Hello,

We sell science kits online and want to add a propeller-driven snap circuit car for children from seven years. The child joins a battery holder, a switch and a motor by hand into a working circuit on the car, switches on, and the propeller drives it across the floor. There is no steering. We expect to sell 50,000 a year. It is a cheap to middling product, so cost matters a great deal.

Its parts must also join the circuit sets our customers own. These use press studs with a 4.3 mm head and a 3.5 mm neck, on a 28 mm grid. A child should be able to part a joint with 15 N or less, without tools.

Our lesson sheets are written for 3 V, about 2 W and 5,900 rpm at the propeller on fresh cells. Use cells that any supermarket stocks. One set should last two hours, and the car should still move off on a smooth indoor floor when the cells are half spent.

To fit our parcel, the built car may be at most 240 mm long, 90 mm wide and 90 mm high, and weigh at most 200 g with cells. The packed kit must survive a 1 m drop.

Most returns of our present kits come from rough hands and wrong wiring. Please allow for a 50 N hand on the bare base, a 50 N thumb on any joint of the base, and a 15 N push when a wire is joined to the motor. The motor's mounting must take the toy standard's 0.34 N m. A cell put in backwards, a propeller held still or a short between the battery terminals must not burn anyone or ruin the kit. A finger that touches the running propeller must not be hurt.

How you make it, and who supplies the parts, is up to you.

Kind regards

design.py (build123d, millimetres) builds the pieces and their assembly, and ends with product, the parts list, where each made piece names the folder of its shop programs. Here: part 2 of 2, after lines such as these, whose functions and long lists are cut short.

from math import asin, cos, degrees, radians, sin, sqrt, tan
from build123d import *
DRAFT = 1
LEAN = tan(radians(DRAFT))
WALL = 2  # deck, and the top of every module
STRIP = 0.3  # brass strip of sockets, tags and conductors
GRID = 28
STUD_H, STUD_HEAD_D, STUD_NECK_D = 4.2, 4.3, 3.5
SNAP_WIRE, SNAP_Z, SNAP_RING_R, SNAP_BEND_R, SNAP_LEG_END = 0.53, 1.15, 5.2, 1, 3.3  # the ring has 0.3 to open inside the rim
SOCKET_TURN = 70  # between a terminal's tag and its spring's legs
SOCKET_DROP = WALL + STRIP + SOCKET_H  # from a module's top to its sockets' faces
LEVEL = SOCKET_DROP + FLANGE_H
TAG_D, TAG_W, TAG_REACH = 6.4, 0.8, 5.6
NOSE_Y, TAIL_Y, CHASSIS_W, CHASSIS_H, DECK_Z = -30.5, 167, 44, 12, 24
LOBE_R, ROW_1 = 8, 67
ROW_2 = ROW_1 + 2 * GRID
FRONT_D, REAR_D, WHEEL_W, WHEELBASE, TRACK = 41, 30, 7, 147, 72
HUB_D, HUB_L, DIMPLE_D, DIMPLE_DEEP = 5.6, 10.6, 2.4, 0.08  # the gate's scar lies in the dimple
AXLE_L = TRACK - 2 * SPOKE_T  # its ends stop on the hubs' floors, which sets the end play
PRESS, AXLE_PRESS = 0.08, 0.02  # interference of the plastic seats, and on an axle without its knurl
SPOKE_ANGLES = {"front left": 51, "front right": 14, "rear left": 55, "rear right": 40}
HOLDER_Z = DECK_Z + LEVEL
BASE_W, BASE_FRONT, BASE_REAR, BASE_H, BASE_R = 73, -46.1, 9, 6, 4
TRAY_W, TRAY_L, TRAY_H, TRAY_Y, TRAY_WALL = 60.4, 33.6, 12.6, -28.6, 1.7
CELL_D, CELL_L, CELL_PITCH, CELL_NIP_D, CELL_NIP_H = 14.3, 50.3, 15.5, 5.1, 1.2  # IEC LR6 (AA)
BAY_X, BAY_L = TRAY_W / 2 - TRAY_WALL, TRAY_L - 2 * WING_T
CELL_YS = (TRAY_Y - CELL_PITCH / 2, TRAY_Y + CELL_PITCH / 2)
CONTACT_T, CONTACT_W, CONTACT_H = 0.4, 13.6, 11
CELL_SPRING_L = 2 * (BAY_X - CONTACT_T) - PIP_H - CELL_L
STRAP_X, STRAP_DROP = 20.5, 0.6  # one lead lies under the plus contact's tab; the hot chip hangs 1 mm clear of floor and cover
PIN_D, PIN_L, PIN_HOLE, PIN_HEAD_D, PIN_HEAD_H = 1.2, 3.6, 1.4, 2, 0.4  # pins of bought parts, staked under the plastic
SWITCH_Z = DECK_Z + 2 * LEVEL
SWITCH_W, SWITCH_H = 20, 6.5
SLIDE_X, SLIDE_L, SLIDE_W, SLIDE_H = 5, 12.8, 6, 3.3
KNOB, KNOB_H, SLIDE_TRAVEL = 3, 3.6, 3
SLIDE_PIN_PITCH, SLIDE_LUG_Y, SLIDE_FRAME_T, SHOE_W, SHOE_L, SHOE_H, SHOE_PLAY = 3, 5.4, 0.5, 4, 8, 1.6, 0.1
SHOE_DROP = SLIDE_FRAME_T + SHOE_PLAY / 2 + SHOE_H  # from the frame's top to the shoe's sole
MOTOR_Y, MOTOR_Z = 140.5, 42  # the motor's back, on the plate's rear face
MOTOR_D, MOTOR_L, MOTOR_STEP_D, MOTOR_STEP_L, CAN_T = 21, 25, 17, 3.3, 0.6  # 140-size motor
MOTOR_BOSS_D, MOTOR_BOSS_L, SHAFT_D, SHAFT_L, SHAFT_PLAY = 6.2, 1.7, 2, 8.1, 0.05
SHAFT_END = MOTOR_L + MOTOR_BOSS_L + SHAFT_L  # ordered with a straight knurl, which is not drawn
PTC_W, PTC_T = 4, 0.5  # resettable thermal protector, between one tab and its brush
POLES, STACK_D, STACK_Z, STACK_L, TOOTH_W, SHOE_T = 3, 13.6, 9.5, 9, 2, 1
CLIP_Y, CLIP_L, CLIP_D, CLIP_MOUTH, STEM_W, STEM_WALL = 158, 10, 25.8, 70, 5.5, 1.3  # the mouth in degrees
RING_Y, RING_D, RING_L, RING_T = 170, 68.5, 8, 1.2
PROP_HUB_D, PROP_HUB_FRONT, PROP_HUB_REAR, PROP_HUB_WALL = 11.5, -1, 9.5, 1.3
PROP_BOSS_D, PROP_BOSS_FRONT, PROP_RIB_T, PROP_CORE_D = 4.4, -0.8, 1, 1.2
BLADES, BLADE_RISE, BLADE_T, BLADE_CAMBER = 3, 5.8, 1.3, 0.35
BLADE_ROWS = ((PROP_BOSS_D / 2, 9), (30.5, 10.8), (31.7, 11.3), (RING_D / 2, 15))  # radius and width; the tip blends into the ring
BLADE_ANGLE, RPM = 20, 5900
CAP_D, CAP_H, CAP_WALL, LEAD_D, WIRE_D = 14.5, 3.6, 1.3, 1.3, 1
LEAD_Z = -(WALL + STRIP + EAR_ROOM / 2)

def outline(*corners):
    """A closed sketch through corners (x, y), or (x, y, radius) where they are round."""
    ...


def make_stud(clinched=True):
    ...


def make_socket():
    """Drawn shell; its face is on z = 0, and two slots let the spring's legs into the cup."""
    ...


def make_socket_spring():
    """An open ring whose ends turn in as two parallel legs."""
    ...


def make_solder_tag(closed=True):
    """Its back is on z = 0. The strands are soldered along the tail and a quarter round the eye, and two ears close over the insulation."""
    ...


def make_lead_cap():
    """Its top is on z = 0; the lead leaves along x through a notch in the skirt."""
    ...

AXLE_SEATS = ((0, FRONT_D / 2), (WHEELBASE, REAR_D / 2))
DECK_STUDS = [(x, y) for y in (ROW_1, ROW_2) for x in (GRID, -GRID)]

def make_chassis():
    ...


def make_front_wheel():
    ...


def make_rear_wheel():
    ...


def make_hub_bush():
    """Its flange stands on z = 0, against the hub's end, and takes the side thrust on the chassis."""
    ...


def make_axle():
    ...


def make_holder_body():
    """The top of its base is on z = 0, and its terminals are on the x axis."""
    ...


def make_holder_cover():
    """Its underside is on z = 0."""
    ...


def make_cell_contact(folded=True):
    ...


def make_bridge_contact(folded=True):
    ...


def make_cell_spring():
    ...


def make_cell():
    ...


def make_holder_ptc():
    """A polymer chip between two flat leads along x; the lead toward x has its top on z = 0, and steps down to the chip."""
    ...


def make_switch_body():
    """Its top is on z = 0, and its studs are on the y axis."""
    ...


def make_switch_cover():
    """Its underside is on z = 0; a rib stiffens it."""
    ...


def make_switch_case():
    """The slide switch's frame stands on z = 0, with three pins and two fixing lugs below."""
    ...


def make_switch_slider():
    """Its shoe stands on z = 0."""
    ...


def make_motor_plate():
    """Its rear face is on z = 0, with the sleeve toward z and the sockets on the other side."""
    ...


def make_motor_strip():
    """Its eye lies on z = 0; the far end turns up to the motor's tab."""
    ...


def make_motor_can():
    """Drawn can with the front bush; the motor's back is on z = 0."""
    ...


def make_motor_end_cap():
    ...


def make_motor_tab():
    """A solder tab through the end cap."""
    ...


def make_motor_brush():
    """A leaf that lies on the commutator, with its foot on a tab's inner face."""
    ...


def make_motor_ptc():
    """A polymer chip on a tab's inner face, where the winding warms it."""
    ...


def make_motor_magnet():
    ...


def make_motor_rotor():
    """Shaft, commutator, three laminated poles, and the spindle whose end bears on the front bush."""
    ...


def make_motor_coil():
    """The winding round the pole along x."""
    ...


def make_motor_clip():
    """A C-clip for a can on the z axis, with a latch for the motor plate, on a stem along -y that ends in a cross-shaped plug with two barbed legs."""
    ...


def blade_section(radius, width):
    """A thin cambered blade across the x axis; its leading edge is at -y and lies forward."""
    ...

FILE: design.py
def make_propeller():
    """The ring's front edge is on z = 0, and the air leaves along z."""
    ring, hub, boss, bore = RING_D / 2, PROP_HUB_D / 2, PROP_BOSS_D / 2, (SHAFT_D - PRESS) / 2
    half, lean = RING_L / 2, RING_L / 2 * LEAN
    floor, stop = PROP_HUB_REAR - PROP_HUB_WALL, MOTOR_Y + SHAFT_END - RING_Y  # the shaft's end bears on the stop
    with BuildPart() as blade:
        loft([blade_section(*row) for row in BLADE_ROWS], ruled=True)
        Cylinder(ring - RING_T / 2, 2 * RING_L, mode=Mode.INTERSECT)
    with BuildPart() as propeller:
        revolve(Plane.XZ * outline((0, PROP_HUB_FRONT), (hub - lean, PROP_HUB_FRONT), (hub, half), (hub - 1.5 * lean, PROP_HUB_REAR, 0.5), (0, PROP_HUB_REAR)), Axis.Z)
        with PolarLocations(0, BLADES):
            add(blade.part)
        revolve(Plane.XZ * outline((ring - RING_T + lean, 0, 0.3), (ring - lean, 0, 0.3), (ring, half), (ring - lean, RING_L, 0.3),
                                   (ring - RING_T + lean, RING_L, 0.3), (ring - RING_T, half)), Axis.Z)
        # hollow hub with a ribbed boss, a seat for a 2 mm motor shaft
        revolve(Plane.XZ * outline((0, PROP_HUB_FRONT), (hub - PROP_HUB_WALL, PROP_HUB_FRONT), (hub - PROP_HUB_WALL - 2.5 * lean, floor, 0.5), (0, floor)), Axis.Z, mode=Mode.SUBTRACT)
        with BuildSketch(Plane.XY.offset(floor)):
            with PolarLocations((boss + hub - PROP_HUB_WALL) / 2, BLADES):
                Rectangle(hub - PROP_HUB_WALL - boss + 1, PROP_RIB_T)
        extrude(amount=PROP_BOSS_FRONT + 0.5 - floor, taper=DRAFT * 0.6)
        revolve(Plane.XZ * outline((bore + 0.3, PROP_BOSS_FRONT), (boss - 2.5 * lean, PROP_BOSS_FRONT), (boss, floor), (PROP_CORE_D / 2, floor),
                                   (PROP_CORE_D / 2, stop), (bore, stop), (bore, PROP_BOSS_FRONT + 0.4)), Axis.Z)
    return propeller.part


# ---------------------------------------------------------------- places

HOLDER = Pos(0, ROW_1, HOLDER_Z)
SWITCH = Pos(-GRID, ROW_1 + GRID, SWITCH_Z)
MOTOR = Pos(0, MOTOR_Y, MOTOR_Z) * Rot(-90, 0, 0)
LEAD_CAPS = [
    Pos(GRID, ROW_1, HOLDER_Z + LEVEL) * Rot(0, 0, 84),  # low lead, on the holder's minus stud
    MOTOR * Pos(GRID, 0, LEVEL) * Rot(0, 0, 115),  # low lead, on the motor
    Pos(-GRID, ROW_2, DECK_Z + LEVEL) * Rot(0, 0, 225),  # arched lead, under the switch
    MOTOR * Pos(-GRID, 0, LEVEL) * Rot(0, 0, 195),  # arched lead, on the motor
]
# A terminal is a stud over a socket; its tag or strip points along x. In turn: holder, switch, lead ends, motor plate.
TERMINALS = [
    HOLDER * Pos(GRID, 0) * Rot(0, 0, -70), HOLDER * Pos(-GRID, 0) * Rot(0, 0, -25),
    SWITCH * Pos(0, -GRID) * Rot(0, 0, 90), SWITCH * Pos(0, GRID) * Rot(0, 0, -90),
    *LEAD_CAPS,
    MOTOR * Pos(GRID, 0) * Rot(0, 0, 180), MOTOR * Pos(-GRID, 0),
]
SOCKETS = [place * Pos(0, 0, -SOCKET_DROP) * Rot(0, 0, SOCKET_TURN) for place in TERMINALS]


def on_axle(seat, side, x, angle=0):
    """A place on an axle whose z points inboard."""
    return Pos(side * x, *seat) * Rot(angle - side * 90, 0, 0) * Rot(0, -side * 90, 0)


def on_end_wall(side, y):
    """A place at the foot of one of the tray's end walls, whose z points along the cells."""
    return HOLDER * Plane((side * BAY_X, y, 0), x_dir=(0, -side, 0), z_dir=(-side, 0, 0)).location


def point(place, x, y, z):
    return [round(v, 2) for v in (place * Pos(x, y, z)).position]


def way(place, x=0, y=0, z=0):
    return [round(v, 3) for v in (place * Pos(x, y, z)).position - place.position]


def run(*points):
    """The way of a cable on the frame, heading at each point from the one before to the next."""
    spots = [Vector(*p) for p in points]
    heads = [((b - a).normalized() if b != a else Vector()) + ((c - b).normalized() if c != b else Vector())
             for a, b, c in zip([spots[0], *spots], spots, [*spots[1:], spots[-1]])]
    return [["frame", list(p), [round(v, 3) for v in h.normalized()]] for p, h in zip(points, heads)]


def lead_end(cap):
    """From the tag out through the cap's notch."""
    return [point(cap, x, 0, LEAD_Z) for x in (TAG_D / 2 + 0.3, CAP_D / 2 + 0.5)]


def tag_end(terminal):
    return [point(terminal, x, 0, -WALL - STRIP - WIRE_D / 2) for x in (TAG_D / 2 + 0.3, TAG_REACH + 1.5)]


def copies(name, *numbers):
    return [f"{name}-{n}" for n in numbers]


def put(names, direction, travel):
    return {"put": names, "from": direction, "travel": travel}


UP, DOWN, FORWARD, REARWARD, LEFT, RIGHT = [0, 0, 1], [0, 0, -1], [0, -1, 0], [0, 1, 0], [1, 0, 0], [-1, 0, 0]
TAGS = copies("Solder tag", *range(1, 9)) + copies("Motor strip", 1, 2)
CARRIERS = ["Holder body-1"] * 2 + ["Switch body-1"] * 2 + copies("Lead cap", 1, 2, 3, 4) + ["Motor plate-1"] * 2
MOTOR_UNIT = "brushed DC motor, size 140, 21 x 25 mm, 3 V 0.75 A, 1.7 ohm, 9600 rpm, knurled shaft 2 x 8.1 mm, with suppression capacitor and 0.9 A PTC"
SNAP_UNIT = "S-spring snap socket 12 mm for a 4.3 mm stud, nickelled brass, 0.53 mm spring wire, 4 to 12 N"
SWITCH_UNIT = "slide switch SPDT with detent, 3 mm travel, 2 A 30 V"


def clinch(*terminals):
    """Tag, sprung socket and stud of these terminals, which all face the same way."""
    up = way(TERMINALS[terminals[0] - 1], z=1)
    down = [-v for v in up]
    return [put([TAGS[n - 1] for n in terminals], down, 12), *[put([f"Socket-{n}", f"Socket spring-{n}"], down, 15) for n in terminals], put(copies("Stud", *terminals), up, 12)]


if __name__ == "__main__":
    stud, socket, socket_spring, tag, lead_cap = make_stud(), make_socket(), make_socket_spring(), make_solder_tag(), make_lead_cap()
    front_wheel, rear_wheel, bush, axle = make_front_wheel(), make_rear_wheel(), make_hub_bush(), make_axle()
    cell, cell_spring, cell_contact = make_cell(), make_cell_spring(), make_cell_contact()
    strip, motor_tab, brush, magnet, coil = make_motor_strip(), make_motor_tab(), make_motor_brush(), make_motor_magnet(), make_motor_coil()
    front, rear = AXLE_SEATS
    minus_ends = [on_end_wall(1, CELL_YS[0]) * Pos(0, CELL_D / 2, CONTACT_T), on_end_wall(-1, CELL_YS[1]) * Pos(0, CELL_D / 2, CONTACT_T)]
    slide = SWITCH * Pos(SLIDE_X, 0)

    assembly = Compound(children=[
        make_chassis(),  # Chassis-1
        *[Pos(0, *seat) * Rot(0, 90, 0) * axle for seat in AXLE_SEATS],  # Axle
        *[on_axle(seat, side, TRACK / 2 - HUB_L) * bush for seat in AXLE_SEATS for side in (1, -1)],  # Hub bush
        on_axle(front, 1, TRACK / 2, SPOKE_ANGLES["front left"]) * front_wheel,  # Front wheel-1
        on_axle(front, -1, TRACK / 2, SPOKE_ANGLES["front right"]) * front_wheel,  # Front wheel-2
        on_axle(rear, 1, TRACK / 2, SPOKE_ANGLES["rear left"]) * rear_wheel,  # Rear wheel-1
        on_axle(rear, -1, TRACK / 2, SPOKE_ANGLES["rear right"]) * rear_wheel,  # Rear wheel-2
        *[place * stud for place in TERMINALS + [Pos(x, y, DECK_Z) for x, y in DECK_STUDS]],  # Stud
        *[place * socket for place in SOCKETS],  # Socket
        *[place * Pos(0, 0, SNAP_Z) * socket_spring for place in SOCKETS],  # Socket spring
        *[place * Pos(0, 0, -WALL) * Rot(180, 0, 0) * tag for place in TERMINALS[:8]],  # Solder tag
        *[place * lead_cap for place in LEAD_CAPS],  # Lead cap
        HOLDER * make_holder_body(),  # Holder body-1
        HOLDER * Pos(0, 0, -BASE_H) * make_holder_cover(),  # Holder cover-1
        *[on_end_wall(1, y) * cell_contact for y in CELL_YS],  # Cell contact
        on_end_wall(-1, TRAY_Y) * make_bridge_contact(),  # Bridge contact-1
        *[place * cell_spring for place in minus_ends],  # Cell spring
        *[place * Pos(0, 0, CELL_SPRING_L) * cell for place in minus_ends],  # AA cell
        HOLDER * Pos(STRAP_X, CELL_YS[1], -WALL - CONTACT_T) * make_holder_ptc(),  # Holder PTC-1
        SWITCH * make_switch_body(),  # Switch body-1
        SWITCH * Pos(0, 0, -SWITCH_H) * make_switch_cover(),  # Switch cover-1
        slide * make_switch_case(),  # Slide switch-1
        slide * Pos(0, -SLIDE_TRAVEL / 2, SLIDE_H - SHOE_DROP) * make_switch_slider(),  # Switch slider-1
        Pos(0, CLIP_Y, MOTOR_Z) * Rot(90, 0, 0) * make_motor_clip(),  # Motor clip-1
        MOTOR * make_motor_plate(),  # Motor plate-1
        *[place * Pos(0, 0, -WALL - STRIP) * strip for place in TERMINALS[8:]],  # Motor strip
        MOTOR * make_motor_can(),  # Motor can-1
        MOTOR * make_motor_end_cap(),  # Motor end cap-1
        *[MOTOR * Rot(0, 0, angle) * motor_tab for angle in (0, 180)],  # Motor tab
        *[MOTOR * Rot(0, 0, angle) * Pos(-inset, 0) * brush for angle, inset in ((0, 0), (180, PTC_T))],  # Motor brush
        MOTOR * Rot(0, 0, 180) * make_motor_ptc(),  # Motor PTC-1
        *[MOTOR * Rot(0, 0, angle) * magnet for angle in (90, 270)],  # Motor magnet
        MOTOR * make_motor_rotor(),  # Motor rotor-1
        *[MOTOR * place * coil for place in PolarLocations(0, POLES)],  # Motor coil
        MOTOR * Pos(0, 0, RING_Y - MOTOR_Y) * Rot(0, 0, -BLADE_ANGLE) * make_propeller(),  # Propeller-1
    ])

    BLUE, RED, GREEN, YELLOW = "#1f3f98 plastic", "#c4201f plastic", "#128a4e plastic", "#f0be1e plastic"
    COILS = copies("Motor coil", 1, 2, 3)
    MOTOR_PARTS = ["Motor can-1", "Motor end cap-1", *copies("Motor tab", 1, 2), *copies("Motor brush", 1, 2), "Motor PTC-1", *copies("Motor magnet", 1, 2), "Motor rotor-1", *COILS]
    under_floor = -WALL - CONTACT_T - WIRE_D / 2
    pin_z = 0.5 - PIN_L

    product = {
        "name": "Propeller-driven snap circuit toy car",
        "yearly": 50000,
        "pieces": {
            "Chassis": {"folder": "chassis", "material": "ABS", "finish": BLUE},
            "Front wheel": {"folder": "front_wheel", "material": "ABS", "finish": BLUE},
            "Rear wheel": {"folder": "rear_wheel", "material": "ABS", "finish": BLUE},
            "Hub bush": {"folder": "hub_bush", "material": "PP", "finish": YELLOW},
            "Axle": {"folder": "axle", "material": "steel C45", "finish": "nickel"},  # hard-drawn wire
            "Stud": {"folder": "stud", "material": "brass C260", "finish": "nickel", "set": True},
            "Solder tag": {"folder": "solder_tag", "material": "brass C260", "finish": "tin", "set": True},
            "Lead cap": {"folder": "lead_cap", "material": "ABS", "finish": BLUE},
            "Holder body": {"folder": "holder_body", "material": "ABS", "finish": RED},
            "Holder cover": {"folder": "holder_cover", "material": "ABS", "finish": RED},
            "Cell contact": {"folder": "cell_contact", "material": "brass C260", "finish": "nickel", "set": True},
            "Bridge contact": {"folder": "bridge_contact", "material": "brass C260", "finish": "nickel", "set": True},
            "Cell spring": {"folder": "cell_spring", "material": "spring steel", "finish": "nickel"},
            "Switch body": {"folder": "switch_body", "material": "ABS", "finish": GREEN},
            "Switch cover": {"folder": "switch_cover", "material": "ABS", "finish": GREEN},
            "Motor clip": {"folder": "motor_clip", "material": "ABS", "finish": BLUE, "flexible": True},  # only its two leaves, two legs and latch bend
            "Motor plate": {"folder": "motor_plate", "material": "ABS", "finish": YELLOW},
            "Motor strip": {"folder": "motor_strip", "material": "brass C260", "finish": "nickel"},
            "Propeller": {"folder": "propeller", "material": "PP", "finish": RED},
            "Socket": {"bought": SNAP_UNIT, "finish": "nickel", "material": "brass", "grams": 0.5},
            "Socket spring": {"bought": SNAP_UNIT, "finish": "stainless steel", "material": "stainless spring steel 301", "grams": 0.09, "flexible": True},
            "AA cell": {"bought": "CELL AA", "finish": "#23253c paint", "grams": 23},
            "Holder PTC": {"bought": "resettable PTC strap 22 x 5 mm, 15 V, holds 1.2 A, trips at 2.7 A", "finish": "nickel", "material": "nickel", "grams": 0.2},
            "Slide switch": {"bought": SWITCH_UNIT, "finish": "nickel", "material": "steel", "grams": 0.8, "set": True},
            "Switch slider": {"bought": SWITCH_UNIT, "finish": "black plastic", "material": "acetal (POM)", "grams": 0.15},
            "Motor can": {"bought": MOTOR_UNIT, "finish": "zinc steel", "material": "steel", "grams": 7.2},
            "Motor end cap": {"bought": MOTOR_UNIT, "finish": "#c9c2b8 plastic", "material": "PA6", "grams": 0.6},
            "Motor tab": {"bought": MOTOR_UNIT, "finish": "brass", "material": "brass", "grams": 0.03},
            "Motor brush": {"bought": MOTOR_UNIT, "finish": "brass", "material": "phosphor bronze", "grams": 0.03},
            "Motor PTC": {"bought": MOTOR_UNIT, "finish": "black plastic", "material": "HDPE", "grams": 0.02},
            "Motor magnet": {"bought": MOTOR_UNIT, "finish": "dark grey paint", "material": "ferrite", "grams": 2.6},
            "Motor rotor": {"bought": MOTOR_UNIT, "finish": "steel", "material": "steel", "grams": 4.1},
            "Motor coil": {"bought": MOTOR_UNIT, "finish": "copper", "material": "copper", "grams": 0.6},
        },
        "bodies": {
            "frame": ["Chassis-1"],
            "front wheels": ["Axle-1", "Hub bush-1", "Hub bush-2", "Front wheel-1", "Front wheel-2"],
            "rear wheels": ["Axle-2", "Hub bush-3", "Hub bush-4", "Rear wheel-1", "Rear wheel-2"],
            "rotor": ["Motor rotor-1", *COILS, "Propeller-1"],
            "slider": ["Switch slider-1"],
        },
        "joins": [
            # each stud is clinched through its plastic, its tag and its socket
            *[[f"Stud-{n}", name, "stake"] for n in range(1, 11) for name in (CARRIERS[n - 1], TAGS[n - 1], f"Socket-{n}")],
            *[[f"Stud-{n}", "Chassis-1", "stake"] for n in range(11, 15)],
            # each socket's spring, and the stud that it is clipped on
            *[[f"Socket spring-{a}", f"Stud-{b}", "snap"] for a, b in ((1, 11), (2, 12), (3, 2), (4, 7), (5, 1), (6, 9), (7, 14), (8, 10))],
            *[[f"Hub bush-{n}", f"Axle-{(n + 1) // 2}", "press"] for n in (1, 2, 3, 4)],
            *[[f"Hub bush-{n}", f"Front wheel-{n}", "press"] for n in (1, 2)],
            *[[f"Hub bush-{n + 2}", f"Rear wheel-{n}", "press"] for n in (1, 2)],
            *[[f"{wheels}-{n}", rod, "press"] for wheels, rod in (("Front wheel", "Axle-1"), ("Rear wheel", "Axle-2")) for n in (1, 2)],
            *[[name, "Holder body-1", "stake"] for name in ("Cell contact-1", "Cell contact-2", "Bridge contact-1")],
            ["Cell spring-1", "Cell contact-1", "solder"], ["Cell spring-2", "Bridge contact-1", "solder"],
            *[[f"AA cell-{n}", "Holder body-1", "snap"] for n in (1, 2)],
            ["Holder PTC-1", "Cell contact-2", "solder"],
            ["Holder cover-1", "Holder body-1", "weld"], ["Switch cover-1", "Switch body-1", "weld"],  # ultrasonic; each cover is drawn on its ridge, before that melts down
            ["Slide switch-1", "Switch body-1", "stake"],
            ["Motor clip-1", "Chassis-1", "snap"], ["Motor clip-1", "Motor can-1", "clamp"], ["Motor clip-1", "Motor plate-1", "snap"],
            ["Motor can-1", "Motor plate-1", "press"],  # on crush ribs
            *[[f"Motor strip-{n}", f"Motor tab-{n}", "solder"] for n in (1, 2)],
            ["Propeller-1", "Motor rotor-1", "press"],
        ],
        "joints": [
            {"name": "front axle", "type": "hinge", "on": "frame", "moves": "front wheels", "at": [0, *front], "axis": LEFT},
            {"name": "rear axle", "type": "hinge", "on": "frame", "moves": "rear wheels", "at": [0, *rear], "axis": LEFT},
            {"name": "propeller", "type": "hinge", "on": "frame", "moves": "rotor", "at": [0, MOTOR_Y + MOTOR_L, MOTOR_Z], "axis": FORWARD},
            {"name": "switch", "type": "slide", "on": "frame", "moves": "slider", "at": point(slide, 0, 0, SLIDE_H), "axis": REARWARD,
             "range": [0, SLIDE_TRAVEL], "holds_by": ["Switch slider-1", "Slide switch-1"]},
        ],
        "stops": [{"joint": "switch", "at": end, "between": ["Switch slider-1", "Slide switch-1"]} for end in (0, SLIDE_TRAVEL)],
        "springs": [{"copy": f"Cell spring-{n}", "from": ["frame", point(place, 0, 0, 0)], "to": ["frame", point(place, 0, 0, CELL_SPRING_L)]}
                    for n, place in enumerate(minus_ends, 1)],
        # Direct drive, 2.6 mN m an ampere. Fresh cells turn the propeller at 5900 rpm with 1.3 mN m, half-spent ones at 5100 rpm with 0.95.
        # The thrust is then 0.09 and 0.065 N, against 0.035 N of rolling drag. Rated and peak are the motor's torque at 0.75 A and its stall at a full 3 V.
        "drives": [{"joint": "propeller", "by": ["Motor can-1", "Motor rotor-1"], "rated": 0.0014, "peak": 0.004, "speed": RPM * 6, "brake": False}],
        "rolls": {"along": FORWARD, "wheels": [["front axle", "Front wheel-1"], ["front axle", "Front wheel-2"], ["rear axle", "Rear wheel-1"], ["rear axle", "Rear wheel-2"]]},

        # One rail: 3 V from two AA cells in series, 0.66 A running and 1.4 A at the start, through a 2 A switch. The holder's PTC strap holds 1.2 A and trips at 2.7 A, so it opens on a short (4 to 7 A).
        # A held propeller draws 1.1 to 1.4 A and trips the motor's PTC, whose trip current falls from 1.8 A at 20 C to 1.1 A at 65 C. In running, at 45 C, it holds 0.72 A.
        # Plus: cell contact, PTC strap, right holder stud, slide switch (the only stop), arched lead, right motor stud and strip, PTC.
        # Minus: left motor strip and stud, low lead, left holder stud, cell contact. Leads are 24 AWG, inner wires 26; there is no driver or sensor.
        "cables": [
            {"d": LEAD_D, "finish": "#3f63c0 plastic", "through": run(
                *lead_end(LEAD_CAPS[0]), [28.5, 88, 32.5], [27.7, 106, 28], [23.5, 120, 26], [21.5, 134, 25.8], [22, 143, 29], *lead_end(LEAD_CAPS[1])[::-1])},
            {"d": LEAD_D, "finish": "#3f63c0 plastic", "through": run(
                *lead_end(LEAD_CAPS[2]), [-40, 109, 31], [-42, 100.3, 38.4], [-42, 94.6, 50.5], [-42, 100, 57.5], [-42, 109, 60.6], [-42, 123.6, 56.5],
                [-42, 133.8, 51.3], [-41.5, 142, 46.5], *lead_end(LEAD_CAPS[3])[::-1])},
            {"d": WIRE_D, "finish": "black plastic", "through": run(
                point(HOLDER, BAY_X + 2, CELL_YS[0], under_floor), point(HOLDER, 33, -28, under_floor), point(HOLDER, 33.2, -16, under_floor), *tag_end(TERMINALS[0])[::-1])},
            {"d": WIRE_D, "finish": "red plastic", "through": run(
                point(HOLDER, STRAP_X - 7, CELL_YS[1], pin_z), point(HOLDER, 8, CELL_YS[1], pin_z), point(HOLDER, -14, -4, pin_z), *tag_end(TERMINALS[1])[::-1])},
            {"d": WIRE_D, "finish": "red plastic", "through": run(
                *tag_end(TERMINALS[2]), point(slide, -2.5, -8, pin_z), point(slide, -0.9, 0, pin_z))},
            {"d": WIRE_D, "finish": "red plastic", "through": run(
                *tag_end(TERMINALS[3]), point(slide, -2.5, 10, pin_z), point(slide, -0.9, SLIDE_PIN_PITCH, pin_z))},
        ],
        # Wires are soldered and crimped to their tags before these are clinched, and to the other parts before the covers go on.
        "order": [
            *[{"group": f"lead end {n}", "steps": [{"put": [f"Lead cap-{n}"]}, *clinch(n + 4)]} for n in (1, 2, 3, 4)],
            {"group": "minus contact", "steps": [{"put": ["Cell contact-1"]}, put(["Cell spring-1"], RIGHT, 8)]},
            {"group": "bridge", "steps": [{"put": ["Bridge contact-1"]}, put(["Cell spring-2"], LEFT, 8)]},
            {"group": "holder", "steps": [
                {"put": ["Holder body-1"]}, put(["@minus contact"], UP, 22), put(["@bridge"], UP, 22), put(["Cell contact-2"], UP, 22),
                *clinch(1, 2), put(["Holder PTC-1"], DOWN, 10), put(["Holder cover-1"], DOWN, 10)]},
            {"group": "switch module", "steps": [
                {"put": ["Switch body-1"]}, put(["Slide switch-1", "Switch slider-1"], UP, 10), *clinch(3, 4), put(["Switch cover-1"], DOWN, 10)]},
            {"group": "motor module", "steps": [{"put": ["Motor plate-1"]}, *clinch(9, 10), put(MOTOR_PARTS, REARWARD, 20)]},
            # the shaft's other end is backed through the plate while the propeller is pressed on
            {"group": "motor unit", "steps": [{"put": ["@motor module"]}, put(["Motor clip-1"], REARWARD, 40), put(["Propeller-1"], REARWARD, 12)]},
            *[{"group": f"wheel {n}", "steps": [{"put": [name]}, put([f"Hub bush-{n}"], RIGHT if n % 2 else LEFT, 12)]}
              for n, name in enumerate(copies("Front wheel", 1, 2) + copies("Rear wheel", 1, 2), 1)],
            {"put": ["Chassis-1"]},
            put(copies("Stud", *range(11, 15)), UP, 10),
            put(copies("Axle", 1, 2), LEFT, AXLE_L),
            *[put([f"@wheel {n}"], LEFT if n % 2 else RIGHT, 15) for n in (1, 2, 3, 4)],
            put(["@motor unit"], UP, 15),
            put(["@holder"], UP, 12),
            put(["@lead end 3"], UP, 10), put(["@lead end 4"], REARWARD, 10),
            put(["@lead end 1"], UP, 10), put(["@lead end 2"], REARWARD, 10),
            put(["@switch module"], UP, 20),
            put(copies("AA cell", 1, 2), UP, 20),
        ],
        "show": [
            {"move": {"switch": SLIDE_TRAVEL}, "seconds": 0.7},
            {"move": {"propeller": 1080}, "seconds": 1},
            {"move": {"propeller": 6480, "roll": 300}, "seconds": 3, "steady": True},
            {"move": {"switch": 0, "propeller": 7200, "roll": 350}, "seconds": 1.3},
        ],
        "spec": {"size": [75, 210, 77], "grams": 170, "volts": 3, "watts": 2, "run_hours": 2, "use": "toy, indoor", "rpm": RPM,
                 # brief loads: a child's hand on the deck, a thumb on a lobe's stud, the toy standard's 0.34 N m on the motor's stem, and a lead pressed on to the motor
                 "loads": [{"on": "Chassis-1", "newtons": 50, "way": DOWN, "at": [0, ROW_1 + GRID, DECK_Z]},
                           {"on": "Stud-13", "newtons": 50, "way": DOWN, "at": [GRID, ROW_2, DECK_Z + STUD_H]},
                           {"on": "Motor can-1", "newtons": 19, "way": LEFT, "at": [0, CLIP_Y, MOTOR_Z]},
                           {"on": "Stud-9", "newtons": 15, "way": FORWARD, "at": point(TERMINALS[8], 0, 0, STUD_H)}]},
    }
